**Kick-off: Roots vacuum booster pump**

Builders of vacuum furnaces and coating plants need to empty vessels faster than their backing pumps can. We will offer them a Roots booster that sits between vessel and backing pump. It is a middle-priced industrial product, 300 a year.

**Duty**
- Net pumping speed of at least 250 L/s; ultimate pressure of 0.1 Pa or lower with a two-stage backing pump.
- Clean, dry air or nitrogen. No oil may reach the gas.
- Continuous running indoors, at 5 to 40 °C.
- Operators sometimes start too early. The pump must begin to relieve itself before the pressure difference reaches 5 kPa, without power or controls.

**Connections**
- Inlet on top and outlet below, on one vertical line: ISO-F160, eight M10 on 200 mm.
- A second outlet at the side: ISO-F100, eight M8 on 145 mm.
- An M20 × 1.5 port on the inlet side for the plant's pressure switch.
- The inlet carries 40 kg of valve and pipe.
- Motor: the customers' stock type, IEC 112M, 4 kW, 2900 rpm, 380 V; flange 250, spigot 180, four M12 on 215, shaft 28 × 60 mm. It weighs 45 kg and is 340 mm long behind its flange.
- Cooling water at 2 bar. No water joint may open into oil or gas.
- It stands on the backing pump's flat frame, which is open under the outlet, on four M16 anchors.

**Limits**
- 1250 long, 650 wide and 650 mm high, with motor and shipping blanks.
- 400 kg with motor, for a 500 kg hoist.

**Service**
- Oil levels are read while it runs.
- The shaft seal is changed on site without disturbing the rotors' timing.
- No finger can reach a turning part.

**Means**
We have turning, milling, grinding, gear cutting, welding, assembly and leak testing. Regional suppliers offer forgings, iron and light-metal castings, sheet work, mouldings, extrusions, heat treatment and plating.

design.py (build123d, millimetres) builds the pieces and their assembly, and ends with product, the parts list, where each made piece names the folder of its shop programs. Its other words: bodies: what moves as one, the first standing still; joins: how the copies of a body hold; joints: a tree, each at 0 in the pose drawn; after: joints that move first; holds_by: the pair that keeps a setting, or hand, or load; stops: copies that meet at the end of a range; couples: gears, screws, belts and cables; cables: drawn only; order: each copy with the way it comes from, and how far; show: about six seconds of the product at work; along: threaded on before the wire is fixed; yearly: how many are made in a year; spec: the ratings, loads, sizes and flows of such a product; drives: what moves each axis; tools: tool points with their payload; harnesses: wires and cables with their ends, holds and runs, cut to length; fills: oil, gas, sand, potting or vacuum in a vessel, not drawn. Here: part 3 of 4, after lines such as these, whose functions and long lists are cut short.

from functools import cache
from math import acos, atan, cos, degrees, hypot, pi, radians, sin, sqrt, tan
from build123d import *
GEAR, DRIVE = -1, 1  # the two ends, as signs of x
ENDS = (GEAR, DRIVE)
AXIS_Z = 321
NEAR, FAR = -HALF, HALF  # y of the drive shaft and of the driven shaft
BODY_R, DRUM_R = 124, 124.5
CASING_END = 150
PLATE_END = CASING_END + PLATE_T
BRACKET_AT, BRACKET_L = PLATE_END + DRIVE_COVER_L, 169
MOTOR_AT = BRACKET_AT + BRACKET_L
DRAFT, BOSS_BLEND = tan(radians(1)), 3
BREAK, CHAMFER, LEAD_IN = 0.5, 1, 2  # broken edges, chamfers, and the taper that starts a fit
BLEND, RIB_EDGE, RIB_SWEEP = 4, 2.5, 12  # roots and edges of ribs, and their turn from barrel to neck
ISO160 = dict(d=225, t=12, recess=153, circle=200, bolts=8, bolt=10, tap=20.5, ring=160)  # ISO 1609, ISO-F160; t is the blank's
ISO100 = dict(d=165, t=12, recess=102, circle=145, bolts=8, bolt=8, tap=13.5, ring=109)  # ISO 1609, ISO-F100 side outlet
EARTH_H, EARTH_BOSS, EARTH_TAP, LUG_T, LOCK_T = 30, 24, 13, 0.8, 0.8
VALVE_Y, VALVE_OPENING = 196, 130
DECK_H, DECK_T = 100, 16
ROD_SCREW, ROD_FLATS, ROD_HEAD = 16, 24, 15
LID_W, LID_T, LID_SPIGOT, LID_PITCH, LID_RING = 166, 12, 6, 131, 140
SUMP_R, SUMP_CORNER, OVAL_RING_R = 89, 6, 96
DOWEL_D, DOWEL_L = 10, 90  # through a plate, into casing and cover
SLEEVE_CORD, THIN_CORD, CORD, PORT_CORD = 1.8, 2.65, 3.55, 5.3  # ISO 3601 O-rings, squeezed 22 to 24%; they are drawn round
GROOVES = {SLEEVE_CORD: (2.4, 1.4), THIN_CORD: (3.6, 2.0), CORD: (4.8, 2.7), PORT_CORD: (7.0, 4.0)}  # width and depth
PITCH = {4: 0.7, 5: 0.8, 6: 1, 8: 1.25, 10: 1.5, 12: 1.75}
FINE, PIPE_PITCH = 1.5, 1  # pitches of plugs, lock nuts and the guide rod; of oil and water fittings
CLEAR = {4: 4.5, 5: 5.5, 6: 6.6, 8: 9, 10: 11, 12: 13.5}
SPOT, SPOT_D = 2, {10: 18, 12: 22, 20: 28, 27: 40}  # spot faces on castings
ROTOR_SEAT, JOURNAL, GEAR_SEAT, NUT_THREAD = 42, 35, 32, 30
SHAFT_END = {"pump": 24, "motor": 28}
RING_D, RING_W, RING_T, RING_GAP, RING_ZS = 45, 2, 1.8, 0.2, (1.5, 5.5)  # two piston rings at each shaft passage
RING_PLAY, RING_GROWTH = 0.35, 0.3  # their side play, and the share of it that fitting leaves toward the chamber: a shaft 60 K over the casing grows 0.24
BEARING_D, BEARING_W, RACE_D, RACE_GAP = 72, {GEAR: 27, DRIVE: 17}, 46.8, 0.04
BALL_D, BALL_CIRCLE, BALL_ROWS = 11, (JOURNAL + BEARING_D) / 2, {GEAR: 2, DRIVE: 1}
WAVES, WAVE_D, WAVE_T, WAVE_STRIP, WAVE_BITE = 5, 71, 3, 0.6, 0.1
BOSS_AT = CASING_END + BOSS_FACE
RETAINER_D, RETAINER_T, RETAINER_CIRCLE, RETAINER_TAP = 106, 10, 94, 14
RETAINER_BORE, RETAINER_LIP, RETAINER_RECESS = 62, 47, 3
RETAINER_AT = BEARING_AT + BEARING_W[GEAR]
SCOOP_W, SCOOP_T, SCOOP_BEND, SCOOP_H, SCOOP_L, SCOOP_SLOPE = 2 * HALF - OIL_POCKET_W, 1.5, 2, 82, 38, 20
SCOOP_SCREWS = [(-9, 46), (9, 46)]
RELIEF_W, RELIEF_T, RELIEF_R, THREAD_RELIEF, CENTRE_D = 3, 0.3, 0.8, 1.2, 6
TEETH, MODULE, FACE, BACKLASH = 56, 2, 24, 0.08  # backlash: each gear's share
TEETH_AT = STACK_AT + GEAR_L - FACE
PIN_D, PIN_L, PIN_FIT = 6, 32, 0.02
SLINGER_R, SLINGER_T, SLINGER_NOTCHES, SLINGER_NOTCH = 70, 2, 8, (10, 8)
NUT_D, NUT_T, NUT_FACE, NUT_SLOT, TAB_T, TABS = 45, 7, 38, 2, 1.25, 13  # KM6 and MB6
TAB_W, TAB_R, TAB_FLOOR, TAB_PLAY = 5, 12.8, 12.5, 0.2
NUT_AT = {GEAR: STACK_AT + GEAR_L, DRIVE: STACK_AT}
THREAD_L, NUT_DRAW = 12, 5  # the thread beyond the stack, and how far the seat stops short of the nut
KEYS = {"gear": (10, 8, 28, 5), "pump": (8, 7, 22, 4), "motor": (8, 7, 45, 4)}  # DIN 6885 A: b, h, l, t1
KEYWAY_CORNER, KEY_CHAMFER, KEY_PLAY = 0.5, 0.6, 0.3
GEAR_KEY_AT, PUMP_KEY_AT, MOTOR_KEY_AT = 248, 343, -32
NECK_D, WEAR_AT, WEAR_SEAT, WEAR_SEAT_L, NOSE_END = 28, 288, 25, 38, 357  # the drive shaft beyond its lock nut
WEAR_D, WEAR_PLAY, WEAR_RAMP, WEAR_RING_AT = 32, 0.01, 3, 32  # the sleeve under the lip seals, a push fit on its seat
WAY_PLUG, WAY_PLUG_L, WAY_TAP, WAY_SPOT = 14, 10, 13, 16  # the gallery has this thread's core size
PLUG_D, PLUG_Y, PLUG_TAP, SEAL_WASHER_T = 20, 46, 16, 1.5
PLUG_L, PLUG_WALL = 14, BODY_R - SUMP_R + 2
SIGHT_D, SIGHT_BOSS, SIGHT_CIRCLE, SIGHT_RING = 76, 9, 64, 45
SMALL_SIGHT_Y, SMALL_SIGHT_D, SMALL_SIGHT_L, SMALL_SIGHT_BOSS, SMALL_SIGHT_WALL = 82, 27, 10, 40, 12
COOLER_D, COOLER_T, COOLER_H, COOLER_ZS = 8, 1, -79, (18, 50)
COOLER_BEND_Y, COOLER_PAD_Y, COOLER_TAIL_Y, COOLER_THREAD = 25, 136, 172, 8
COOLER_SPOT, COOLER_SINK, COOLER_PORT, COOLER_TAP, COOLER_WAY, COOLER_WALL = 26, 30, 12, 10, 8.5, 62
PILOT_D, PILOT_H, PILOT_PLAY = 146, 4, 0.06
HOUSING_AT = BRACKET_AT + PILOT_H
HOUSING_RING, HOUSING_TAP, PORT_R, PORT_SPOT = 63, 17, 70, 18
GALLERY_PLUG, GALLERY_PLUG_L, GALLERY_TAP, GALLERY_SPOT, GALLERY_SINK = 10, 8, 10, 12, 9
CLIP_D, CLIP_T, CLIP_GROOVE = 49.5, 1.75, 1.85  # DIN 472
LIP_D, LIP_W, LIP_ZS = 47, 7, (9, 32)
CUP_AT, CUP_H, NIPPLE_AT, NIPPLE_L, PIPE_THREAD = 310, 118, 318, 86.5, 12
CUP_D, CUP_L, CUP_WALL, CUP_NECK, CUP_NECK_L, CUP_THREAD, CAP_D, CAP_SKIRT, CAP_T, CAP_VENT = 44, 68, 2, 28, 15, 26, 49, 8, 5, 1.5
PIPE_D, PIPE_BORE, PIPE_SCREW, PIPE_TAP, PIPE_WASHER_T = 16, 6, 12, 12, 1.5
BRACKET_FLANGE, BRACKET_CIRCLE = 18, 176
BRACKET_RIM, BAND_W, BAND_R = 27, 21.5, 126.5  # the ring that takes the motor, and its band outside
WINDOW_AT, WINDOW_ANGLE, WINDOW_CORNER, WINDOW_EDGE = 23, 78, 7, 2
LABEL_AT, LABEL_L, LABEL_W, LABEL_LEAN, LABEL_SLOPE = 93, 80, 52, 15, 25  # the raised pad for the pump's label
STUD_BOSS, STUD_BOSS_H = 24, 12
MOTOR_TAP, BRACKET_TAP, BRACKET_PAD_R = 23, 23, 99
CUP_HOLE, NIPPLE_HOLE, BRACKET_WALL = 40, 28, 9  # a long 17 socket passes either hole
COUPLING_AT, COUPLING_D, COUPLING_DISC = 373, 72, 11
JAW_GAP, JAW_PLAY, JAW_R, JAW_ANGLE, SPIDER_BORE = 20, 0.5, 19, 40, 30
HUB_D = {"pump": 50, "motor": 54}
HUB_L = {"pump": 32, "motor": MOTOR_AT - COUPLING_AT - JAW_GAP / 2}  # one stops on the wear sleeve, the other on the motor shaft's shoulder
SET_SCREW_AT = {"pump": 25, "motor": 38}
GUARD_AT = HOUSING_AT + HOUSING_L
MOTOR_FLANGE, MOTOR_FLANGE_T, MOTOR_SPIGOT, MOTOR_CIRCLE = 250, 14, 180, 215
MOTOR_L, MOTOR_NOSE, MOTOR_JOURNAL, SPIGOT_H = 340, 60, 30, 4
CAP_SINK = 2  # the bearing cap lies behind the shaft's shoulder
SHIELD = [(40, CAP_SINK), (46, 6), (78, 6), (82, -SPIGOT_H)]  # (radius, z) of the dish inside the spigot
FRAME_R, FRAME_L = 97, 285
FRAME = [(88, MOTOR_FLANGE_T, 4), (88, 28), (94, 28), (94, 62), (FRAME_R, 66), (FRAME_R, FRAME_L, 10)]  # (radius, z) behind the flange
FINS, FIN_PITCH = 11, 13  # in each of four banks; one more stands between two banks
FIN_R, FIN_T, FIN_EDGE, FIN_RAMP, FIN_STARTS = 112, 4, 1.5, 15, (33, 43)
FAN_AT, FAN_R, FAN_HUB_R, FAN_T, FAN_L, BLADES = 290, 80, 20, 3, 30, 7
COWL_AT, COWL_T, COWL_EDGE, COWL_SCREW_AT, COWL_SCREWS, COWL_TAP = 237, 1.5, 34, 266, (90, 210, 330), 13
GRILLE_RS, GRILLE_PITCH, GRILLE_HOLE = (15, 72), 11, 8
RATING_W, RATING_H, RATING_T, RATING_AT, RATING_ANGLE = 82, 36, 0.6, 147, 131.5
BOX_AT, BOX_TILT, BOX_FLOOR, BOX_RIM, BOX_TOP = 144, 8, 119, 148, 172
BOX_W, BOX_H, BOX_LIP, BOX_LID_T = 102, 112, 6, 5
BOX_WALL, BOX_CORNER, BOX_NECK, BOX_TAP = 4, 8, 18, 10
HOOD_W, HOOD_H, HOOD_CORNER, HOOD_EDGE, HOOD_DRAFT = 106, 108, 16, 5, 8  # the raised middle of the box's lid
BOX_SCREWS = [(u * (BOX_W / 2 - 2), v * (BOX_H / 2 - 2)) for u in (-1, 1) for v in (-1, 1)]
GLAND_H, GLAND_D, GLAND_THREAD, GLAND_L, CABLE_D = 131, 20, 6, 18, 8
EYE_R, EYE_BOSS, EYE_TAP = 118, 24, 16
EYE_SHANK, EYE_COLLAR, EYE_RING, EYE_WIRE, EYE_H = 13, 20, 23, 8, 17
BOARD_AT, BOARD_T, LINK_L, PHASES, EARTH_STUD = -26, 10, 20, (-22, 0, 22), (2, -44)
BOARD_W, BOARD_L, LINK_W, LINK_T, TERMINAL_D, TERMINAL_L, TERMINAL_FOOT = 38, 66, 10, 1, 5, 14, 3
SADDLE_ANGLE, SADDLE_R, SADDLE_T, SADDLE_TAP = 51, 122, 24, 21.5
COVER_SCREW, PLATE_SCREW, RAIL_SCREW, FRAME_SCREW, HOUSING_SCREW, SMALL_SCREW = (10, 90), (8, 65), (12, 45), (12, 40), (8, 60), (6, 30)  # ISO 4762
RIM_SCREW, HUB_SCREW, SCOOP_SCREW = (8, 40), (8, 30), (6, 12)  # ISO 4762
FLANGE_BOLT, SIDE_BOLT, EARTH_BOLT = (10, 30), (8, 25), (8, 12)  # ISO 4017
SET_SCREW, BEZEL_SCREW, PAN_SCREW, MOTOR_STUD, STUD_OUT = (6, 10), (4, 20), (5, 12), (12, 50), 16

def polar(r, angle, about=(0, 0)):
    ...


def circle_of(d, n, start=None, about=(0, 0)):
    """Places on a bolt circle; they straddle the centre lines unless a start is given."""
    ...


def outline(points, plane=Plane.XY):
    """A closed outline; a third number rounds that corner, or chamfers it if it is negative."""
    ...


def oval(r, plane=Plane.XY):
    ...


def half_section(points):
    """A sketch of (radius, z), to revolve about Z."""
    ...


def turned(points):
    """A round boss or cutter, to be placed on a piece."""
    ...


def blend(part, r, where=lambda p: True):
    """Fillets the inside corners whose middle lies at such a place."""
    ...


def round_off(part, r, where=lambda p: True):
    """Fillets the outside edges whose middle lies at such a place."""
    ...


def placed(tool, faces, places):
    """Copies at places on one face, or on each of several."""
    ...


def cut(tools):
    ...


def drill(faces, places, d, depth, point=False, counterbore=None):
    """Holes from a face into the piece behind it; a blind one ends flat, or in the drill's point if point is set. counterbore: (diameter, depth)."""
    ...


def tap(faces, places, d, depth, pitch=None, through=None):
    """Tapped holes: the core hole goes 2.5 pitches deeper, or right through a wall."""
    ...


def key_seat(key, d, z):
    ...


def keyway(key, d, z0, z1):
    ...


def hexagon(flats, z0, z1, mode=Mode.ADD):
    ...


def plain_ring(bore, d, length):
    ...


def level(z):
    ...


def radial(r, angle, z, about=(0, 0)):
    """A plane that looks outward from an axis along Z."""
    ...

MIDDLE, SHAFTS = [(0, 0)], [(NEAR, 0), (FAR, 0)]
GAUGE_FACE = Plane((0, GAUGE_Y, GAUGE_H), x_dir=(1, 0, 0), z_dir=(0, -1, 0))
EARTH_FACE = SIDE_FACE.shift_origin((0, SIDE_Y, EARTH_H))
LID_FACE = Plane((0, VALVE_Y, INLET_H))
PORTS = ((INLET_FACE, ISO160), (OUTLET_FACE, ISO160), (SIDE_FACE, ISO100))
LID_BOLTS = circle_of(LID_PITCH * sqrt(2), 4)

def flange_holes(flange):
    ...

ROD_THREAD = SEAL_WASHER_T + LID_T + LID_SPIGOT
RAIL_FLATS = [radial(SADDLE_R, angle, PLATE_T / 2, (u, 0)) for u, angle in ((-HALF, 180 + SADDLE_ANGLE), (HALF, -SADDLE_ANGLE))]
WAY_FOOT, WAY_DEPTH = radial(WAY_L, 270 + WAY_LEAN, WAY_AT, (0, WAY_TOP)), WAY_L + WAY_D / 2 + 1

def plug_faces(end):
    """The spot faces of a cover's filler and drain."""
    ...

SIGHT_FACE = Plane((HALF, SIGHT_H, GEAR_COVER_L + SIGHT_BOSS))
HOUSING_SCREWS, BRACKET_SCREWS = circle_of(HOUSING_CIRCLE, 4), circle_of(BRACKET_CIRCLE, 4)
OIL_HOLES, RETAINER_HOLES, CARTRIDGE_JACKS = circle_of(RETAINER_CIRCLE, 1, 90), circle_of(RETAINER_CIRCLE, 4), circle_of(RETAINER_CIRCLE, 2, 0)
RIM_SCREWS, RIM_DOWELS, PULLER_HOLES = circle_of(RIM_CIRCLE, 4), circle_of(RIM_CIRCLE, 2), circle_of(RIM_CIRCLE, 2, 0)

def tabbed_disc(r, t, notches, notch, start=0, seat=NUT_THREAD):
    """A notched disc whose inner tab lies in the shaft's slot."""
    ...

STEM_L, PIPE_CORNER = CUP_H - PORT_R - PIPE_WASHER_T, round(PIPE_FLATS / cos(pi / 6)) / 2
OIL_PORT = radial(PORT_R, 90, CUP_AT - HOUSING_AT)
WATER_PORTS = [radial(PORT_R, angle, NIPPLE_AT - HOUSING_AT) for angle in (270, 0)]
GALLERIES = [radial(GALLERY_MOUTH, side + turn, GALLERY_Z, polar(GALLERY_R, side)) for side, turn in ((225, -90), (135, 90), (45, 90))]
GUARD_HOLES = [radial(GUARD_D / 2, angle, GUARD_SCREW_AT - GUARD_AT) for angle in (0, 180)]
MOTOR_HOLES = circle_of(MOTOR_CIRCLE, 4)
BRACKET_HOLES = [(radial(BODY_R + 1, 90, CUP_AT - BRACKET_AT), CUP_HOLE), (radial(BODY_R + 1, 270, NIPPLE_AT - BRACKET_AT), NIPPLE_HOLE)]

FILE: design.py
@cache
def bracket_drum():
    band = BRACKET_L - BAND_W
    with BuildPart() as part:
        add(Rot(0, 0, -90) * turned([(0, 0), (BODY_R, 0), (DRUM_R, 0.5), (DRUM_R, band - 2, 2), (BAND_R, band, 2), (BAND_R, BRACKET_L - 1), (BAND_R - 1, BRACKET_L), (0, BRACKET_L)]))
        with BuildSketch(radial(BAND_R + BREAK, 90 + LABEL_LEAN, LABEL_AT)):
            RectangleRounded(LABEL_L, LABEL_W, BLEND)
        extrude(amount=-BRACKET_WALL, taper=-LABEL_SLOPE)
        blend(part, WINDOW_EDGE, lambda p: WINDOW_AT < p.Z < BRACKET_L - BRACKET_RIM)
        round_off(part, WINDOW_EDGE, lambda p: WINDOW_AT < p.Z < BRACKET_L - BRACKET_RIM)
    return part.part


def bracket_windows():
    """One on each side, with sills that point at the shaft."""
    rim = BRACKET_L - BRACKET_RIM
    with BuildPart() as window:
        revolve(outline([(BRACKET_PAD_R, WINDOW_AT), (BAND_R + BLEND, WINDOW_AT), (BAND_R + BLEND, rim), (BRACKET_PAD_R, rim)], Plane.XZ), Axis.Z, WINDOW_ANGLE)
        fillet(window.edges().filter_by(GeomType.LINE).filter_by(Plane.XY), WINDOW_CORNER)
    return [Rot(0, 0, side - WINDOW_ANGLE / 2) * window.part for side in (0, 180)]


@cache
def bracket_room(stock=0):
    """The cored inside; it leaves the pad under the screw heads and the bosses for the motor studs."""
    rim, wall, pad, web = BRACKET_L - BRACKET_RIM, BODY_R - BRACKET_WALL, BRACKET_FLANGE + stock, BRACKET_FLANGE - SPOT
    pilot, spigot = PILOT_D / 2 - stock, MOTOR_SPIGOT / 2 - stock
    with BuildPart() as part:
        add(Rot(0, 0, -90) * turned([(0, 0), (pilot, 0), (pilot, pad), (BRACKET_PAD_R - stock, pad), (BRACKET_PAD_R + SPOT, web, 3), (wall, web, BLEND), (wall, rim, BLEND), (spigot, rim), (spigot, BRACKET_L), (0, BRACKET_L)]))
        with Locations(*MOTOR_HOLES):
            add(turned([(0, rim - STUD_BOSS_H), (STUD_BOSS / 2, rim - STUD_BOSS_H, BLEND + 1), (STUD_BOSS / 2 + 1, rim + 2), (0, rim + 2)]), mode=Mode.SUBTRACT)
        round_off(part, BOSS_BLEND, lambda p: BRACKET_L / 2 < p.Z < rim + 1)
    return part.part


@cache
def bracket_casting(stock=0):
    with BuildPart() as part:
        add(bracket_drum())
        cut(bracket_windows())
        round_off(part, WINDOW_EDGE, lambda p: WINDOW_AT - 1 < p.Z < BRACKET_L - BAND_W)
        cut(bracket_room(stock))
    return part.part


def make_motor_bracket():
    with BuildPart() as part:
        add(bracket_casting())
        chamfer([e for k in (0, -1) for e in part.faces().sort_by(Axis.Z)[k].inner_wires()[0].edges()], BREAK)
        drill(level(BRACKET_FLANGE), BRACKET_SCREWS, CLEAR[12], BRACKET_FLANGE)
        tap(level(BRACKET_L), MOTOR_HOLES, 12, MOTOR_TAP)
        for face, size in BRACKET_HOLES:  # for the oil cup and the water nipple
            drill(face, MIDDLE, size, BRACKET_WALL + 4, point=True)
    return part.part


# ---- Bought: coupling
def sectors(r0, r1, wide, angles):
    with BuildSketch() as sketch:
        for a in angles:
            add(outline([(0, 0), polar(2 * r1, a - wide / 2), polar(2 * r1, a + wide / 2)]))
        Circle(r1, mode=Mode.INTERSECT)
        Circle(r0, mode=Mode.SUBTRACT)
    return sketch.sketch


def coupling_hub(which, jaws):
    """z = 0 at the root of the jaws."""
    r, boss, length, bore = COUPLING_D / 2, HUB_D[which] / 2, HUB_L[which], SHAFT_END[which]
    with BuildPart() as part:
        revolve(half_section([(bore / 2, -length), (boss, -length, CHAMFER), (boss, -COUPLING_DISC, BOSS_BLEND), (r, -COUPLING_DISC, CHAMFER), (r, 0), (bore / 2, 0, -BREAK)]))
        extrude(sectors(JAW_R, r, JAW_ANGLE, jaws), JAW_GAP - 3 * JAW_PLAY, dir=(0, 0, 1))
        keyway(which, bore, -length, 0)
        drill(radial(boss, 0, -SET_SCREW_AT[which]), MIDDLE, 6, 12)
    return part.part


def make_pump_hub():
    return coupling_hub("pump", (60, 180, 300))


def make_motor_hub():
    return coupling_hub("motor", (0, 120, 240))


def make_spider():
    length = JAW_GAP - 2 * JAW_PLAY
    with BuildPart() as part:
        add(plain_ring(SPIDER_BORE, 2 * (JAW_R - JAW_PLAY), length))
        extrude(sectors(JAW_R - 2, COUPLING_D / 2 - 1, 60 - JAW_ANGLE, range(30, 360, 60)), length, dir=(0, 0, 1))
    return part.part


# ---- Bought: motor, z = 0 at its flange
def box_level(r):
    return radial(r, 180 - BOX_TILT, BOX_AT)


GLAND_FACE = Plane(box_level(GLAND_H).from_local_coords((BOX_W / 2, 0)), x_dir=box_level(0).y_dir, z_dir=(0, 0, 1))
PLATE_FACE, EYE_FACE = radial(FIN_R, RATING_ANGLE, RATING_AT), radial(EYE_R, 90, BOX_AT)
COWL_LUGS = [radial(FIN_R - COWL_T, angle, COWL_SCREW_AT) for angle in COWL_SCREWS]


def motor_fin(start, beside=0):
    """It stands along X, so far beside the middle of its bank."""
    foot, root, crest = (sqrt(r**2 - beside**2) for r in (FRAME_R - 5, FRAME_R, FIN_R))
    section = [(foot, start), (root, start, 3), (crest, start + FIN_RAMP, 8), (crest, COWL_AT - 1), (foot, COWL_AT - 1)]
    with BuildPart() as part:
        extrude(outline(section, Plane.XZ.offset(beside)), FIN_T / 2, both=True)
        round_off(part, FIN_EDGE, lambda p: p.X > root and start < p.Z < COWL_AT - 2)
    return part.part


def terminal_box():
    neck, floor = FRAME_R - BOX_NECK, BOX_FLOOR - BOX_WALL - 1
    with BuildPart() as part:
        for low, high, grow in ((neck, BOX_FLOOR, -BOX_NECK), (floor, BOX_RIM, 0), (BOX_RIM - BOX_WALL, BOX_RIM, 2 * BOX_LIP)):
            with BuildSketch(box_level(low)):
                RectangleRounded(BOX_W + grow, BOX_H + grow, BOX_CORNER)
            extrude(amount=high - low)
        add(placed(turned([(0, 0), (BOX_LIP, 0), (BOX_LIP, -BOX_TAP - BOX_WALL, BOSS_BLEND), (0, -BOX_TAP - BOX_WALL)]), box_level(BOX_RIM), BOX_SCREWS))
        with BuildSketch(box_level(BOX_FLOOR)):
            RectangleRounded(BOX_W - 2 * BOX_WALL, BOX_H - 2 * BOX_WALL, BOX_CORNER + BOX_WALL)
        extrude(amount=BOX_TOP - BOX_FLOOR, mode=Mode.SUBTRACT)
        drill(box_level(BOX_RIM), BOX_SCREWS, 5, BOX_TAP)
        drill(GLAND_FACE, MIDDLE, GLAND_D, BOX_WALL + 1)
    return part.part


def make_motor_case():
    r, spigot, bore, eye = MOTOR_FLANGE / 2, MOTOR_SPIGOT / 2 - 0.02, MOTOR_JOURNAL / 2 + 0.1, EYE_BOSS / 2
    (long, short), last = FIN_STARTS, FINS // 2  # the fins behind the flange nuts are cut back
    bank = [motor_fin(short if abs(k) == last else long, k * FIN_PITCH) for k in range(-last, last + 1)]
    with BuildPart() as part:
        revolve(half_section([(bore, CAP_SINK), *SHIELD, (spigot, -SPIGOT_H), (spigot, 0), (r, 0), (r, MOTOR_FLANGE_T, 2), *FRAME, (bore, FRAME_L)]))
        add(EYE_FACE * turned([(0, 0), (eye, 0, 2), (eye + 2, -EYE_BOSS), (0, -EYE_BOSS)]))
        add([lug * turned([(0, -0.15), (5, -0.15), (8, -COWL_TAP - 5), (0, -COWL_TAP - 5)]) for lug in COWL_LUGS])
        with BuildSketch(PLATE_FACE):
            RectangleRounded(RATING_W + 6, RATING_H + 2, BOSS_BLEND)
        extrude(amount=-FIN_T)
        add(terminal_box())
        with PolarLocations(0, 4):
            add([*bank, Rot(0, 0, 45) * motor_fin(short)])
        drill(level(MOTOR_FLANGE_T), MOTOR_HOLES, CLEAR[12] + 1, MOTOR_FLANGE_T)
        drill(EYE_FACE, MIDDLE, 8, EYE_TAP)
        drill(COWL_LUGS, MIDDLE, 5, COWL_TAP)
    return part.part


def make_motor_shaft():
    r, journal, back, tip = SHAFT_END["motor"] / 2, MOTOR_JOURNAL / 2, FAN_AT + FAN_T, FAN_AT + FAN_L
    with BuildPart() as part:
        revolve(half_section([(0, -MOTOR_NOSE), (r, -MOTOR_NOSE, -CHAMFER), (r, 0), (journal, 0), (journal, FAN_AT), (FAN_R, FAN_AT), (FAN_R, back), (FAN_HUB_R, back), (FAN_HUB_R, tip), (0, tip)]))
        with BuildSketch(level(back)):  # fan
            with PolarLocations((FAN_R + FAN_HUB_R) / 2 - 1, BLADES):
                Rectangle(FAN_R - FAN_HUB_R, FAN_T)
        extrude(amount=tip - back)
        extrude(key_seat("motor", SHAFT_END["motor"], MOTOR_KEY_AT), r, mode=Mode.SUBTRACT)
    return part.part


def make_fan_cowl():
    inside, back, (hub, rim) = FIN_R - COWL_T, MOTOR_L - COWL_T, GRILLE_RS
    rows = [GRILLE_PITCH * k for k in range(-(rim // GRILLE_PITCH), rim // GRILLE_PITCH + 1)]
    with BuildPart() as part:
        revolve(half_section([(inside, COWL_AT), (FIN_R, COWL_AT), (FIN_R, MOTOR_L, COWL_EDGE), (0, MOTOR_L), (0, back), (inside, back, COWL_EDGE - COWL_T)]))
        with BuildSketch(level(MOTOR_L)):  # grille
            with Locations(*[(u, v) for u in rows for v in rows if hub < hypot(u, v) < rim]):
                Rectangle(GRILLE_HOLE, GRILLE_HOLE)
        extrude(amount=-2 * COWL_T, mode=Mode.SUBTRACT)
        for lug in COWL_LUGS:
            drill(lug.offset(2 * COWL_T), MIDDLE, CLEAR[5], 3 * COWL_T)
    return part.part


def hood_plan(wall=0):
    """Its corners are cut off to clear the screws."""
    with BuildSketch() as sketch:
        Rectangle(HOOD_W - 2 * wall, HOOD_H - 2 * wall)
        chamfer(sketch.vertices(), HOOD_CORNER - wall / 2)
        fillet(sketch.vertices(), 2 * HOOD_EDGE - wall)
    return sketch.face()


def make_terminal_lid():
    with BuildPart() as part:
        extrude(hood_plan(), BOX_TOP - BOX_RIM, taper=HOOD_DRAFT)
        fillet(part.edges().group_by(Axis.Z)[-1], HOOD_EDGE)
        with BuildSketch():
            RectangleRounded(BOX_W + 2 * BOX_LIP, BOX_H + 2 * BOX_LIP, BOX_CORNER)
        extrude(amount=BOX_LID_T)
        blend(part, 2)
        round_off(part, FIN_EDGE, lambda p: p.Z > 1)
        extrude(hood_plan(BOX_WALL), BOX_TOP - BOX_RIM - BOX_WALL, taper=HOOD_DRAFT, mode=Mode.SUBTRACT)
        drill(level(BOX_LID_T), BOX_SCREWS, CLEAR[5], BOX_LID_T)
    return part.part


def make_terminal_board():
    with BuildPart() as part:
        with BuildSketch():
            RectangleRounded(BOARD_W, BOARD_L, BLEND)
        extrude(amount=BOARD_T)
    return part.part


def make_terminal_stud():
    flats = 8
    with BuildPart() as part:
        with BuildSketch():
            Circle(TERMINAL_D / 2)
        extrude(amount=TERMINAL_L)
        hexagon(flats, 0, TERMINAL_FOOT)
    return part.part


def make_delta_link():
    with BuildPart() as part:
        with BuildSketch():
            SlotCenterToCenter(LINK_L, LINK_W)
            with GridLocations(LINK_L, 0, 2, 1):
                Circle(CLEAR[TERMINAL_D] / 2, mode=Mode.SUBTRACT)
        extrude(amount=LINK_T)
    return part.part


def make_rating_plate():
    with BuildPart() as part:
        with BuildSketch():
            RectangleRounded(RATING_W, RATING_H, 2)
        extrude(amount=RATING_T)
    return part.part


def make_eye_bolt():
    """M8."""
    shank, collar, collar_h, neck, neck_h = 4, EYE_COLLAR / 2, 4, 5, 7
    with BuildPart() as part:
        revolve(half_section([(0, -EYE_SHANK), (shank, -EYE_SHANK), (shank, 0), (collar, 0), (collar - CHAMFER, collar_h), (neck, neck_h), (0, neck_h)]))
        with Locations((0, 0, EYE_H)):
            Torus(EYE_RING / 2, EYE_WIRE / 2, rotation=(0, 90, 0))
    return part.part


def gland(d, thread_l, bore, hexagons, dome=()):
    """A bored stud with its body's hexagon and its cap nut, each as (across flats, from, to)."""
    with BuildPart() as part:
        revolve(half_section([(0, -thread_l), (d / 2, -thread_l), (d / 2, GLAND_L, *dome), (0, GLAND_L)]))
        for flats, start, stop in hexagons:
            hexagon(flats, start, stop)
        drill(level(GLAND_L), MIDDLE, bore, GLAND_L + thread_l)
    return part.part


def make_cable_gland():
    body, nut = (24, 0, 4), (22, 6, 13)
    return gland(GLAND_D, GLAND_THREAD, CABLE_D, [body, nut], dome=[BLEND])


# ---- Bought: seals, fittings and fasteners
def make_oil_cup():
    bore, neck, r, shoulder = PIPE_SCREW / 2, CUP_NECK / 2, CUP_D / 2, CUP_NECK_L + (CUP_D - CUP_NECK) / 2
    outside = [(neck, 0), (neck, CUP_NECK_L, CUP_WALL), (r, shoulder, BLEND), (r, CUP_L)]
    with BuildPart() as part:
        revolve(half_section([(bore, 0), *outside, (r - CUP_WALL, CUP_L), (r - CUP_WALL, CUP_THREAD + CUP_WALL), (bore, CUP_THREAD)]))
    return part.part


def make_cup_cap():
    bore, r, vent, edge, top = CUP_D / 2, CAP_D / 2, CAP_VENT / 2, CUP_L - CAP_SKIRT, CUP_L + CAP_T
    with BuildPart() as part:
        revolve(half_section([(bore, edge), (r, edge), (r, top, CUP_WALL), (vent, top), (vent, CUP_L), (bore, CUP_L)]))
    return part.part


def make_lip_seal():
    """DIN 3760 sizes, with a short lip that bears the air's 1 bar; its open side is +z. It is drawn as fitted, without its garter spring."""
    r, bore, wall, lip, lip_from, lip_to = LIP_D / 2, WEAR_D / 2, 2, 3, 4.5, 6
    case = [(bore + CHAMFER, 0), (r, 0), (r, LIP_W), (r - wall, LIP_W), (r - wall, wall)]
    with BuildPart() as part:
        revolve(half_section([*case, (bore + lip, wall), (bore + lip, lip_to), (bore, lip_to), (bore, lip_from)]))
    return part.part


def make_lock_washer():
    """DIN 6798 A, pressed flat under the earth bolt."""
    bore, d, teeth, slit = 8.4, 15, 14, (3.6, 0.6)
    with BuildPart() as part:
        with BuildSketch():
            Circle(d / 2)
            Circle(bore / 2, mode=Mode.SUBTRACT)
            with PolarLocations(d / 2, teeth):
                Rectangle(*slit, mode=Mode.SUBTRACT)
        extrude(amount=LOCK_T)
    return part.part


@cache
def spring_washer(bore, d, t):
    """A split ring, pressed flat under a screw or nut."""
    with BuildPart() as part:
        with BuildSketch():
            Circle(d / 2)
            Circle(bore / 2, mode=Mode.SUBTRACT)
            with Locations((d / 2, 0)):
                Rectangle(d, t / 2, mode=Mode.SUBTRACT)
        extrude(amount=t)
    return part.part


def make_circlip():
    """DIN 472: it keeps the air from pushing the inner lip seal into the sump."""
    r, wide, offset, gap = CLIP_D / 2, 3.6, 0.8, 10
    lug, lug_in, lug_angle, eye = 6, 4.5, 22, 2.5
    with BuildPart() as part:
        with BuildSketch():
            Circle(r)
            with Locations((offset, 0)):
                Circle(r - wide, mode=Mode.SUBTRACT)
            with Locations(*[polar(r - lug_in, side * lug_angle) for side in (-1, 1)]):
                Circle(lug / 2)
                Circle(eye / 2, mode=Mode.SUBTRACT)
            with Locations((r, 0)):
                Rectangle(r, gap, mode=Mode.SUBTRACT)
        extrude(amount=CLIP_T)
    return part.part


def make_plug():
    """DIN 908."""
    head, head_h, socket, socket_depth = 25, 4, 10, 7.5
    with BuildPart() as part:
        revolve(half_section([(0, -PLUG_L), (PLUG_D / 2, -PLUG_L), (PLUG_D / 2, 0), (head / 2, 0), (head / 2, head_h, CHAMFER), (0, head_h)]))
        hexagon(socket, head_h - socket_depth, head_h, Mode.SUBTRACT)
    return part.part


def taper_plug(d, length):
    """DIN 906; its taper is left out."""
    with BuildPart() as part:
        revolve(half_section([(0, -length), (d / 2, -length, -BREAK), (d / 2, 0), (0, 0)]))
        hexagon(d / 2, -length / 2, 0, Mode.SUBTRACT)
    return part.part


def make_gallery_plug():
    return taper_plug(GALLERY_PLUG, GALLERY_PLUG_L)


def make_plate_plug():
    return taper_plug(WAY_PLUG, WAY_PLUG_L)


def make_piston_ring():
    """As fitted, with its gap at the top."""
    with BuildPart() as part:
        add(plain_ring(RING_D - 2 * RING_T, RING_D, RING_W))
        with Locations((0, RING_D / 2)):
            Box(RING_GAP, 4 * RING_T, 4 * RING_W, mode=Mode.SUBTRACT)
    return part.part


def make_small_sight_glass():
    flats, head, window, pane_at, pane_t = 32, 8, 21, 2, 4
    with BuildPart() as part:
        with BuildSketch():
            Circle(SMALL_SIGHT_D / 2)
        extrude(amount=-SMALL_SIGHT_L)
        hexagon(flats, 0, head)
        drill(level(head), MIDDLE, window, head - pane_at - pane_t)
        drill(level(pane_at), MIDDLE, window, pane_at + SMALL_SIGHT_L)
    return part.part


def make_tube_gland():
    body, nut = (17, 0, 5), (14, 8, GLAND_L)
    return gland(COOLER_PORT, COOLER_THREAD, COOLER_D, [body, nut])


def make_lock_nut():
    """KM6."""
    with BuildPart() as part:
        revolve(half_section([(NUT_THREAD / 2, 0), (NUT_FACE / 2, 0), (NUT_D / 2, LEAD_IN), (NUT_D / 2, NUT_T), (NUT_THREAD / 2, NUT_T)]))
        with PolarLocations(NUT_D / 2, 4):
            Box(2 * NUT_SLOT, TAB_W, 3 * NUT_T, mode=Mode.SUBTRACT)
    return part.part


def make_tab_washer():
    """MB6."""
    root = NUT_D / 2 - NUT_SLOT + TAB_PLAY
    with BuildPart() as part:
        add(tabbed_disc(NUT_D / 2 + NUT_SLOT, TAB_T, TABS, (TAB_W, TAB_W), 180 / TABS))
        with Locations((root + TAB_T + TAB_W / 2, 0)):
            Box(TAB_W, 2 * TAB_W, NUT_T, mode=Mode.SUBTRACT)
        extrude(outline([(root, 0), (root + TAB_T, 0), (root + TAB_T, TAB_W), (root, TAB_W)], Plane.XZ), (TAB_W - TAB_PLAY) / 2, both=True)
    return part.part


@cache
def bearing_ring(end, outer):
    """Each row of balls is drawn as one bead on the inner ring."""
    wide, rows = BEARING_W[end], BALL_ROWS[end]
    with BuildPart() as part:
        add(plain_ring(RACE_D + RACE_GAP, BEARING_D, wide) if outer else plain_ring(JOURNAL, RACE_D, wide))
        with Locations(*[(0, 0, wide * (k + 0.5) / rows) for k in range(rows)]):
            Torus(BALL_CIRCLE / 2, (BALL_D + RACE_GAP * outer) / 2, mode=Mode.SUBTRACT if outer else Mode.ADD)
    return part.part


def make_wave_spring():
    """It preloads a floating bearing; its crests are drawn a little into the ring and the retainer."""
    middle, steps = (WAVE_T - WAVE_STRIP) / 2, 8 * WAVES
    heights = [middle + (middle + WAVE_BITE) * sin(2 * pi * WAVES * k / steps) for k in range(steps)]
    with BuildLine() as rims:
        for size in (RETAINER_BORE, WAVE_D):
            Spline(*[(*p, z) for p, z in zip(circle_of(size, steps, 0), heights)], periodic=True)
    with BuildPart() as part:
        add(Solid.extrude(Face.make_surface_from_curves(*rims.edges()), (0, 0, WAVE_STRIP)))
    return part.part


def make_oval_ring():
    with BuildPart() as part:
        path = oval(OVAL_RING_R - (GROOVES[CORD][0] - CORD) / 2).outer_wire()  # it hugs the inner wall of its groove
        with BuildSketch(Plane(path @ 0, z_dir=path % 0)):
            Circle(CORD / 2)
        sweep(path=path)
    return part.part


@cache
def o_ring(bore, cord):
    with BuildPart() as part:
        Torus((bore + cord) / 2, cord / 2)
    return part.part


@cache
def parallel_key(key):
    b, h, length, _ = KEYS[key]
    with BuildPart() as part:
        with BuildSketch():
            SlotOverall(length, b)
        extrude(amount=h)
        chamfer(part.edges().filter_by(Plane.XY), KEY_CHAMFER)
    return part.part


@cache
def cap_screw(d, length):
    head, socket = {6: (10, 5), 8: (13, 6), 10: (16, 8), 12: (18, 10)}[d]
    with BuildPart() as part:
        revolve(half_section([(0, -length), (d / 2, -length), (d / 2, 0), (head / 2, 0), (head / 2, 0.9 * d), (head / 2 - 0.09 * d, d), (0, d)]))
        hexagon(socket, 0.45 * d, d, Mode.SUBTRACT)
    return part.part


@cache
def hex_bolt(d, length):
    flats, head = {8: (13, 5.3), 10: (16, 6.4)}[d]
    with BuildPart() as part:
        revolve(half_section([(0, -length), (d / 2, -length), (d / 2, 0), (0.6 * flats, 0), (0.6 * flats, head - 1.2), (0.48 * flats, head), (0, head)]))
        hexagon(flats, -length, head, Mode.INTERSECT)
    return part.part


def make_pan_screw():
    (d, length), head, head_h, crown, cross = PAN_SCREW, 9.5, 3.7, 2, (4.9, 1)
    with BuildPart() as part:
        revolve(half_section([(0, -length), (d / 2, -length), (d / 2, 0), (head / 2, 0), (head / 2, head_h, crown), (0, head_h)]))
        with BuildSketch(level(head_h)):
            Rectangle(*cross)
            Rectangle(*cross, rotation=90)
        extrude(amount=-crown, mode=Mode.SUBTRACT)
    return part.part


def make_bezel_screw():
    (d, length), head, socket, socket_depth = BEZEL_SCREW, 8.96, 2.5, 1.8
    with BuildPart() as part:
        revolve(half_section([(0, -length), (d / 2, -length), (d / 2, (d - head) / 2), (head / 2, 0), (0, 0)]))
        hexagon(socket, -socket_depth, 0, Mode.SUBTRACT)
    return part.part


@cache
def hex_nut(d):
    flats, height = {5: (8, 4.7), 12: (18, 10.8)}[d]
    with BuildPart() as part:
        hexagon(flats, 0, height)
        drill(level(height), MIDDLE, d, height)
    return part.part


def make_motor_stud():
    d, length = MOTOR_STUD
    with BuildPart() as part:
        with BuildSketch():
            Circle(d / 2)
        extrude(amount=-length)
        chamfer(part.edges().filter_by(GeomType.CIRCLE), BREAK)
    return part.part


def make_set_screw():
    (d, length), socket, socket_depth = SET_SCREW, 3, 3.9
    with BuildPart() as part:
        revolve(half_section([(0, -length), (d / 2, -length, -d / 10), (d / 2, 0), (0, 0)]))
        hexagon(socket, -socket_depth, 0, Mode.SUBTRACT)
    return part.part


@cache
def dowel(d, length):
    with BuildPart() as part:
        with BuildSketch():
            Circle(d / 2)
        extrude(amount=length)
        chamfer(part.edges().filter_by(GeomType.CIRCLE), d / 10)
    return part.part


# ---- Places
def station(end, s, y=0):
    """On a shaft's line, Z away from the chamber and Y up."""
    return Plane((end * s, y, AXIS_Z), x_dir=(0, end, 0), z_dir=(end, 0, 0)).location


def keyed(end, s, y):
    """As station, with X toward that shaft's keys: the near lobes lie level, the far ones stand."""
    return Plane((end * s, y, AXIS_Z), x_dir=KEY_WAY[y], z_dir=(end, 0, 0)).location


def key_place(on, key, d):
    return on * radial(d / 2 - KEYS[key][3], 0, 0).location


def on_casing(face):
    return Pos(0, 0, AXIS_Z) * face.location


def on_cover(end, face):
    return station(end, PLATE_END) * face.location

def in_box(r, u=0, v=0):
    return MOTOR * box_level(r).location * Pos(u, v)


def in_groove(cord, side=1):
    return Pos(0, 0, side * GROOVES[cord][1] / 2)


def over(washer):
    return Pos(0, 0, washer[-1])


def washer_at(end, y):
    return NUT_AT[end] + SLINGER_T * ((end, y) == (DRIVE, FAR))


def point(place):
    return [round(v, 3) for v in place.position]


def way(place, local=(0, 0, 1)):
    return [round(v, 5) for v in (place * Pos(*local)).position - place.position]


KEY_WAY = {NEAR: (0, 1, 0), FAR: (0, 0, 1)}
CORNERS = [(end, y) for end in ENDS for y in (NEAR, FAR)]
MOTOR, HOUSING, BRACKET, GUARD = (station(DRIVE, s, NEAR) for s in (MOTOR_AT, HOUSING_AT, BRACKET_AT, GUARD_AT))
LID, SEAT, SIGHT = on_casing(LID_FACE), Pos(0, VALVE_Y, AXIS_Z + DECK_H), on_cover(GEAR, SIGHT_FACE)
GLAND, EARTH = MOTOR * GLAND_FACE.location, on_casing(EARTH_FACE)
PIPES = [HOUSING * port.location for port in (OIL_PORT, *WATER_PORTS)]
PLUGS = [on_cover(end, face) for end in ENDS for face in plug_faces(end)] + [on_casing(GAUGE_FACE)]
PLATE_PLUGS = [station(end, CASING_END) * WAY_FOOT.location for end in ENDS]
INLET_BOLTS, OUTLET_BOLTS, SIDE_BOLTS = ([on_casing(face) * Pos(*p, flange["t"]) for p in flange_holes(flange)] for face, flange in PORTS)
FLANGE_BOLTS = INLET_BOLTS + [LID * Pos(*p, LID_T) for p in LID_BOLTS]
RAIL_SCREWS = [station(end, CASING_END) * RAIL_FLATS[side * end > 0].offset(SADDLE_T).location for side in (-1, 1) for end in ENDS]
FRAME_SCREWS = [BRACKET * Pos(*p, BRACKET_FLANGE) for p in BRACKET_SCREWS]
SMALL_SCREWS = [station(end, RETAINER_AT + RETAINER_T, y) * Pos(*p) for end, y in CORNERS for p in RETAINER_HOLES]
SCOOP_SEATS = [station(end, BOSS_AT + SCOOP_T) * Pos(*p) for end in ENDS for p in SCOOP_SCREWS]
RIM_SEATS = [keyed(GEAR, TEETH_AT + FACE, FAR) * Pos(*p) for p in RIM_SCREWS]
PUMP_HUB = keyed(DRIVE, COUPLING_AT - JAW_GAP / 2, NEAR)
RING_SEATS = [station(end, CASING_END + z + RING_GROWTH, y) * Rot(0, 0, turn) for end, y in CORNERS for z, turn in zip(RING_ZS, (-60, 60))]  # the gaps are staggered
GUARD_SCREWS = [GUARD * hole.location for hole in GUARD_HOLES]
MOTOR_STUDS = [MOTOR * Pos(*p, MOTOR_FLANGE_T) for p in MOTOR_HOLES]
PAN_SCREWS = [MOTOR * lug.offset(COWL_T).location for lug in COWL_LUGS] + [in_box(BOX_RIM + BOX_LID_T, *p) for p in BOX_SCREWS]
STUDS = [in_box(BOX_FLOOR + BOARD_T, BOARD_AT + side * LINK_L / 2, v) for side in (1, -1) for v in PHASES] + [in_box(BOX_FLOOR, *EARTH_STUD)]
UNDER_NUTS = [LINK_T + LUG_T] * len(PHASES) + [LINK_T] * len(PHASES) + [LUG_T]


# ---- The product
def copies(name, first, last=None):
    """copies("Pin", 3) is Pin-1 to Pin-3; copies("Pin", 4, 6) is Pin-4 to Pin-6."""
    return [f"{name}-{k}" for k in (range(first, last + 1) if last else range(1, first + 1))]


def made(name, material, finish):
    return {name: {"folder": name.lower().replace(" ", "_"), "material": material, "finish": finish}}


def bought(what, material, finish, grams, *threads):
    return {"bought": what, "material": material, "finish": finish, "grams": grams, **({"threads": list(threads)} if threads else {})}


def screw(standard, size, **more):
    return {"bought": f"{standard} M{size[0]}x{size[1]}", **more}


def thread(male, d, pitch, length, at=Location()):
    """From a place along its -Z."""
    return {"male": male, "d": d, "pitch": pitch, "from": point(at), "to": point(at * Pos(0, 0, -length))}


def put(names, toward, travel):
    return [{"put": [name], "from": list(toward), "travel": travel} for name in ([names] if isinstance(names, str) else names)]


def group(name, first, *steps):
    return [{"group": name, "steps": [{"put": [first] if isinstance(first, str) else first}, *[step for more in steps for step in more]]}]


def plug(k):
    return put([f"Sealing washer-{k}", f"Plug-{k}"], way(PLUGS[k - 1]), 30)


def rotor_steps(k, name):
    """The rotor is shrunk on; the pair is clocked from the journals and balanced in two planes to G2.5, with half keys, before it goes in."""
    return group(f"rotor {k}", name, put(f"Rotor-{k}", ALONG[DRIVE], 530)) + put(f"@rotor {k}", ALONG[DRIVE], 660)


def plate_steps(end):
    k, out = ENDS.index(end) + 1, ALONG[end]
    return (group(f"plate {k}", f"Bearing plate-{k}", put(f"Plate plug-{k}", way(PLATE_PLUGS[k - 1]), 25), put(f"Oval O-ring-{2 * k - 1}", ALONG[-end], 10),
                  put([f"Oval O-ring-{2 * k}", *copies("Dowel", 2 * k - 1, 2 * k), *copies("Labyrinth bush", 2 * k - 1, 2 * k)], out, 90))
            + put(f"@plate {k}", out, 230) + put(copies("Plate screw", 4 * k - 3, 4 * k), out, 80))


def bearing_steps(k):
    end, n = CORNERS[k - 1][0], (k - 1) % 2 + 1
    kind, out = "Fixed" if end == GEAR else "Floating", ALONG[end]
    shims = [{"put": [name], "path": [[0, 0, lift], [-80, 0, 0]]} for name, lift in zip(copies("Bearing shim", 2 * n - 1, 2 * n), (32, -32))]
    return (group(f"sleeve {k}", f"Seal sleeve-{k}", [{"put": copies("Piston ring", 2 * k - 1, 2 * k), "in_place": "opened"}])  # the split rings are sprung over the land
            + put([f"@sleeve {k}", *[f"Bearing cartridge-{n}"] * (end == GEAR)], out, 230)
            + [{"put": [f"{kind} bearing inner-{n}", f"{kind} bearing outer-{n}"], "from": out, "travel": 200}]
            + (shims if end == GEAR else put(f"Wave spring-{n}", out, 180)) + put(f"{kind} retainer-{n}", out, 200)
            + put(copies("Small spring washer", 4 * k - 3, 4 * k) + copies("Small screw", 4 * k - 3, 4 * k), out, 40))


def scoop_steps(end):
    k = ENDS.index(end) + 1
    return put([f"Oil scoop-{k}", *copies("Small spring washer", 15 + 2 * k, 16 + 2 * k), *copies("Scoop screw", 2 * k - 1, 2 * k)], ALONG[end], 50)


def shaft_body(k):
    return [f"{name}-{k}" for name in ("Rotor", "Gear key", "Fixed bearing inner", "Floating bearing inner", "Short spacer", "Long spacer")] + [
        f"{name}-{n}" for name in ("Seal sleeve", "Tab washer", "Lock nut") for n in (k, k + 2)]


def ring_end(k):
    seat = STUDS[k - 1] * Pos(0, 0, TERMINAL_FOOT + UNDER_NUTS[k - 1] - LUG_T)
    return {"on": f"Terminal stud-{k}", "by": "ring M5", "at": point(seat), "out": ALONG[DRIVE], "row": way(seat)}


ALONG, UP, DOWN = {GEAR: [-1, 0, 0], DRIVE: [1, 0, 0]}, [0, 0, 1], [0, 0, -1]
BLUE = "#1e96d2 paint"
THE_MOTOR = "three-phase induction motor IEC 112M-2 B5, 4 kW, 380 V delta, 50 Hz, 8.2 A, 2900 rpm, IP44"
THE_CUP = "oil cup 50 ml, M12 x 1, with its vented push-on cap"
BEARING_3207 = "double-row angular contact ball bearing 3207 C4, 35 x 72 x 27"  # C4: the journal takes 0.008 of the play, and a shaft 20 K over the plate 0.013
BEARING_6207 = "deep groove ball bearing 6207 C4, 35 x 72 x 17"
MOTOR_PARTS = ["Motor case-1", "Motor shaft-1", "Fan cowl-1", "Rating plate-1", "Terminal board-1", *copies("Terminal stud", 7)]
MOTOR_THREADS = [thread(False, 8, PITCH[8], EYE_TAP, EYE_FACE.location), thread(False, GLAND_D, FINE, BOX_WALL, GLAND_FACE.location),
                 *[thread(False, 5, PITCH[5], COWL_TAP, lug.location) for lug in COWL_LUGS],
                 *[thread(False, 5, PITCH[5], BOX_TAP, box_level(BOX_RIM).location * Pos(*p)) for p in BOX_SCREWS]]

pieces = {
    **made("Casing", "cast iron", BLUE), **made("Bearing plate", "cast iron", BLUE),
    **made("Gear cover", "cast iron", BLUE), **made("Drive cover", "cast iron", BLUE),
    **made("Front rail", "cast iron", BLUE), **made("Rear rail", "cast iron", BLUE),
    **made("Motor bracket", "cast iron", BLUE), **made("Seal housing", "cast iron", BLUE),
    **made("Port blank", "mild steel S235", BLUE), **made("Side blank", "mild steel S235", BLUE), **made("Valve lid", "mild steel S235", BLUE),
    **made("Guide rod", "stainless steel 304", "stainless steel"), **made("Valve seat", "stainless steel 304", "stainless steel"),
    **made("Poppet", "stainless steel 420", "stainless steel"), **made("Poppet bush", "bronze CuSn12", "bronze"), **made("Valve buffer", "rubber FKM", "black rubber"),
    **made("Rotor", "ductile iron", "cast iron"), **made("Drive shaft", "steel C45", "steel"), **made("Driven shaft", "steel C45", "steel"),
    **made("Seal sleeve", "alloy steel 42CrMo4", "steel"), **made("Labyrinth bush", "cast iron", "cast iron"), **made("Bearing shim", "stainless steel 304", "stainless steel"),
    **made("Fixed retainer", "steel C45", "steel"), **made("Floating retainer", "steel C45", "steel"), **made("Bearing cartridge", "steel C45", "steel"),
    **made("Short spacer", "steel C45", "steel"), **made("Long spacer", "steel C45", "steel"), **made("Wear sleeve", "alloy steel 42CrMo4", "steel"),
    **made("Drive gear", "alloy steel 42CrMo4", "steel"), **made("Gear rim", "alloy steel 42CrMo4", "steel"), **made("Gear hub", "steel C45", "steel"),
    **made("Oil slinger", "steel DC01", "steel"), **made("Gear slinger", "steel DC01", "steel"), **made("Oil scoop", "steel DC01", "steel"), **made("Cooling tube", "copper", "copper"),
    **made("Sight bezel", "stainless steel 304", "stainless steel"), **made("Sight gasket", "rubber NBR", "black rubber"),
    **made("Oil stem", "brass C360", "nickel"), **made("Water nipple", "brass C360", "nickel"),
    **made("Coupling guard", "PC", "clear"), **made("Hub washer", "steel C45", "blackened steel"),
    "Motor case": bought(THE_MOTOR, "cast iron", BLUE, 40400, *MOTOR_THREADS),  # with the mass of the rotor's core
    "Motor shaft": bought(THE_MOTOR, "steel", "steel", 2850),
    "Fan cowl": bought(THE_MOTOR, "steel", BLUE, 1000),
    "Rating plate": bought(THE_MOTOR, "aluminium", "aluminium", 5),
    "Terminal board": bought(THE_MOTOR, "bakelite", "black plastic", 40),
    "Terminal stud": bought(THE_MOTOR, "brass", "brass", 3, thread(True, TERMINAL_D, PITCH[TERMINAL_D], TERMINAL_L - TERMINAL_FOOT, Pos(0, 0, TERMINAL_L))),
    # Lid, links, terminal nuts, pan screws, eye bolt and key come with the motor, but are listed apart; the lid's four screws earth it
    "Terminal lid": bought("terminal box lid with gasket, frame 112", "cast iron", BLUE, 550),
    "Delta link": bought("terminal link M5, 20 centres", "brass", "brass", 2),
    "Eye bolt": bought("lifting eye bolt M8", "steel", BLUE, 45, thread(True, 8, PITCH[8], EYE_SHANK)),
    "Cable gland": bought("cable gland M20 x 1.5, 6 to 12 mm", "PA6", "black plastic", 10, thread(True, GLAND_D, FINE, GLAND_THREAD)),
    "Pump hub": bought("jaw coupling hub 72, short, bore 24, keyway 8", "cast iron", "blackened steel", 650, thread(False, 6, 1, 9.7, radial(HUB_D["pump"] / 2, 0, -SET_SCREW_AT["pump"]).location)),
    "Motor hub": bought("jaw coupling hub 72, long, bore 28, keyway 8", "cast iron", "blackened steel", 1080, thread(False, 6, 1, 9.7, radial(HUB_D["motor"] / 2, 0, -SET_SCREW_AT["motor"]).location)),
    "Spider": bought("jaw coupling spider 72, 92 Shore A, 95 N m", "rubber PU", "black rubber", 35),
    "Fixed bearing inner": bought(BEARING_3207, "steel", "steel", 150), "Fixed bearing outer": bought(BEARING_3207, "steel", "steel", 290),
    "Floating bearing inner": bought(BEARING_6207, "steel", "steel", 100), "Floating bearing outer": bought(BEARING_6207, "steel", "steel", 190),
    "Piston ring": bought("piston ring 45 x 2 x 1.8, free gap 5.5", "cast iron", "cast iron", 3.5),  # iron, since it may rub dry in its groove
    "Wave spring": {**bought("bearing preload wave spring washer 71 x 62 x 0.6, 5 waves, free 4.5, 300 N at 3", "spring steel", "blackened steel", 5), "flexible": True},
    "Lock nut": bought("lock nut KM6, M30 x 1.5", "steel", "steel", 43, thread(False, NUT_THREAD, FINE, NUT_T, Pos(0, 0, NUT_T))),
    "Tab washer": bought("tab washer MB6", "steel", "steel", 8),
    **{f"{key.capitalize()} key": bought(f"parallel key DIN 6885 A {b} x {h} x {length}", "steel", "steel", round(b * h * length * 0.0075)) for key, (b, h, length, _) in KEYS.items()},
    "Lip seal": bought("rotary shaft seal 32 x 47 x 7 FKM, short-lipped pressure type, for 1 bar at 2900 rpm", "rubber FKM", "brown rubber", 15),
    "Oil cup": bought(THE_CUP, "PA6", "#ecd6cc plastic", 25, thread(False, PIPE_SCREW, PIPE_PITCH, CUP_THREAD, Pos(0, 0, CUP_THREAD))),
    "Cup cap": bought(THE_CUP, "HDPE", "white plastic", 10),
    "Sight glass": bought("sight glass disc 54 x 5, borosilicate", "glass", "clear", 26),
    "Small sight glass": bought("oil sight glass M27 x 1.5 with NBR seal", "brass", "brass", 60, thread(True, SMALL_SIGHT_D, FINE, SMALL_SIGHT_L)),
    "Tube gland": bought("bored-through compression fitting 8, M12 x 1, with NBR seal", "brass", "brass", 22, thread(True, COOLER_PORT, PIPE_PITCH, COOLER_THREAD)),
    "Plug": bought("screw plug DIN 908 M20 x 1.5", "stainless steel", "stainless steel", 42, thread(True, PLUG_D, FINE, PLUG_L)),
    "Gallery plug": bought("taper screw plug DIN 906 M10 x 1, with thread sealant", "brass", "brass", 4, thread(True, GALLERY_PLUG, PIPE_PITCH, GALLERY_PLUG_L)),
    "Plate plug": bought("taper screw plug DIN 906 M14 x 1.5, with thread sealant", "steel", BLUE, 10, thread(True, WAY_PLUG, FINE, WAY_PLUG_L)),
    "Sealing washer": bought("sealing washer DIN 7603 20 x 26 x 1.5", "aluminium", "aluminium", 1),
    "Rod washer": bought("sealing washer DIN 7603 16 x 22 x 1.5", "aluminium", "aluminium", 1),
    "Pipe washer": bought("sealing washer DIN 7603 12 x 16 x 1.5", "copper", "copper", 1.1),
    "Circlip": {**bought("circlip DIN 472 47 x 1.75", "spring steel", "blackened steel", 7), "flexible": True},
    "Earth bolt": screw("ISO4017", EARTH_BOLT, finish="zinc steel"), "Earth washer": {"bought": "ISO7089 M8"},
    "Earth lock washer": bought("serrated lock washer DIN 6798 A 8.4", "spring steel", "zinc steel", 0.7),
    "Oval O-ring": bought("O-ring 258 x 3.55 NBR", "rubber NBR", "black rubber", 10),
    "Port O-ring": {"bought": f"ORING {ISO160['ring']}x{PORT_CORD}", "material": "rubber NBR"}, "Side O-ring": {"bought": f"ORING {ISO100['ring']}x{PORT_CORD}", "material": "rubber NBR"},
    "Lid O-ring": {"bought": f"ORING {LID_RING}x{CORD}", "material": "rubber NBR"}, "Sight O-ring": {"bought": f"ORING {SIGHT_RING}x{THIN_CORD}", "material": "rubber NBR"},
    "Housing O-ring": {"bought": f"ORING {HOUSING_RING}x{THIN_CORD}", "material": "rubber NBR"}, "Sleeve O-ring": {"bought": f"ORING {WEAR_SEAT}x{SLEEVE_CORD}", "material": "rubber FKM"},
    "Cover screw": screw("ISO4762", COVER_SCREW), "Plate screw": screw("ISO4762", PLATE_SCREW),
    "Rail screw": screw("ISO4762", RAIL_SCREW, finish="zinc steel"), "Frame screw": screw("ISO4762", FRAME_SCREW, finish="zinc steel"),
    "Housing screw": screw("ISO4762", HOUSING_SCREW), "Small screw": screw("ISO4762", SMALL_SCREW), "Set screw": screw("ISO4026", SET_SCREW),
    "Rim screw": screw("ISO4762", RIM_SCREW), "Hub screw": screw("ISO4762", HUB_SCREW), "Scoop screw": screw("ISO4762", SCOOP_SCREW),
    "Rim washer": bought("thick washer DIN 7349 8.4", "steel", "steel", 9),
    "Shaft spring washer": bought("spring lock washer DIN 7980 8", "spring steel", "blackened steel", 1.1),
    "Spring washer": bought("spring lock washer DIN 7980 12", "spring steel", "zinc steel", 2.6),
    "Housing washer": bought("spring lock washer DIN 7980 8", "spring steel", "blackened steel", 1.1),
    "Small spring washer": bought("spring lock washer DIN 7980 6", "spring steel", "blackened steel", 0.6),
    "Flange bolt": screw("ISO4017", FLANGE_BOLT, finish="zinc steel"), "Flange washer": {"bought": "ISO7089 M10"},
    "Outlet bolt": screw("ISO4017", FLANGE_BOLT, finish=BLUE), "Outlet washer": {"bought": "ISO7089 M10", "finish": BLUE},
    "Side bolt": screw("ISO4017", SIDE_BOLT, finish="zinc steel"), "Side washer": {"bought": "ISO7089 M8"},
    "Motor stud": screw("ROD", MOTOR_STUD), "Motor nut": {"bought": "ISO4032 M12", "finish": BLUE}, "Motor washer": bought("spring lock washer DIN 127 B 12", "spring steel", BLUE, 3.8),
    "Bezel screw": screw("ISO10642", BEZEL_SCREW, finish="stainless steel"), "Pan screw": screw("ISO7045", PAN_SCREW, finish=BLUE),
    "Guard screw": screw("ISO7045", PAN_SCREW, finish="zinc steel"),  # with a nylon locking patch
    "Terminal nut": {"bought": "ISO4032 M5", "finish": "brass"},
    "Dowel": {"bought": f"ISO2338 {DOWEL_D}x{DOWEL_L}"}, "Rim dowel": bought(f"dowel pin ISO 8735 {PIN_D} x {PIN_L}, with an M4 hole for drawing it", "steel", "steel", 6),
}
pieces["Motor bracket"]["threads"] = [thread(False, 12, PITCH[12], MOTOR_TAP, Pos(*p, BRACKET_L)) for p in MOTOR_HOLES]
for name in ("Drive shaft", "Driven shaft"):
    pieces[name]["threads"] = [thread(True, NUT_THREAD, FINE, THREAD_L + 2, Pos(0, 0, z)) for z in (2 - NUT_AT[GEAR], NUT_AT[DRIVE] + THREAD_L)]
pieces["Valve lid"]["threads"] = [thread(False, ROD_SCREW, FINE, LID_T + LID_SPIGOT, Pos(0, 0, LID_T))]
pieces["Guide rod"]["threads"] = [thread(True, ROD_SCREW, FINE, ROD_THREAD - RELIEF_W, Pos(0, 0, -RELIEF_W))]
pieces["Seal housing"]["threads"] = [thread(False, PIPE_SCREW, PIPE_PITCH, PIPE_TAP, port.location) for port in (OIL_PORT, *WATER_PORTS)]
pieces["Seal housing"]["threads"] += [thread(False, GALLERY_PLUG, PIPE_PITCH, GALLERY_TAP, mouth.location) for mouth in GALLERIES]
pieces["Water nipple"]["threads"] = [thread(True, PIPE_SCREW, PIPE_PITCH, PIPE_THREAD - LEAD_IN, Pos(0, 0, -LEAD_IN))]
pieces["Oil stem"]["threads"] = [*pieces["Water nipple"]["threads"], thread(True, PIPE_SCREW, PIPE_PITCH, CUP_THREAD - LEAD_IN, Pos(0, 0, STEM_L + CUP_THREAD))]

order = [
    {"put": ["Casing-1"]}, *put("Valve seat-1", UP, 150), *plug(5),
    *plate_steps(GEAR), *rotor_steps(1, "Drive shaft-1"), *rotor_steps(2, "Driven shaft-1"), *plate_steps(DRIVE),
    *group("outlet blank", "Port blank-2", put("Port O-ring-2", UP, 10)), *put(["@outlet blank", *copies("Outlet washer", 8), *copies("Outlet bolt", 8)], DOWN, 35),
    *put(["Front rail-1", *copies("Spring washer", 2), *copies("Rail screw", 2)], way(RAIL_SCREWS[0]), 100),
    *put(["Rear rail-1", *copies("Spring washer", 3, 4), *copies("Rail screw", 3, 4)], way(RAIL_SCREWS[2]), 100),
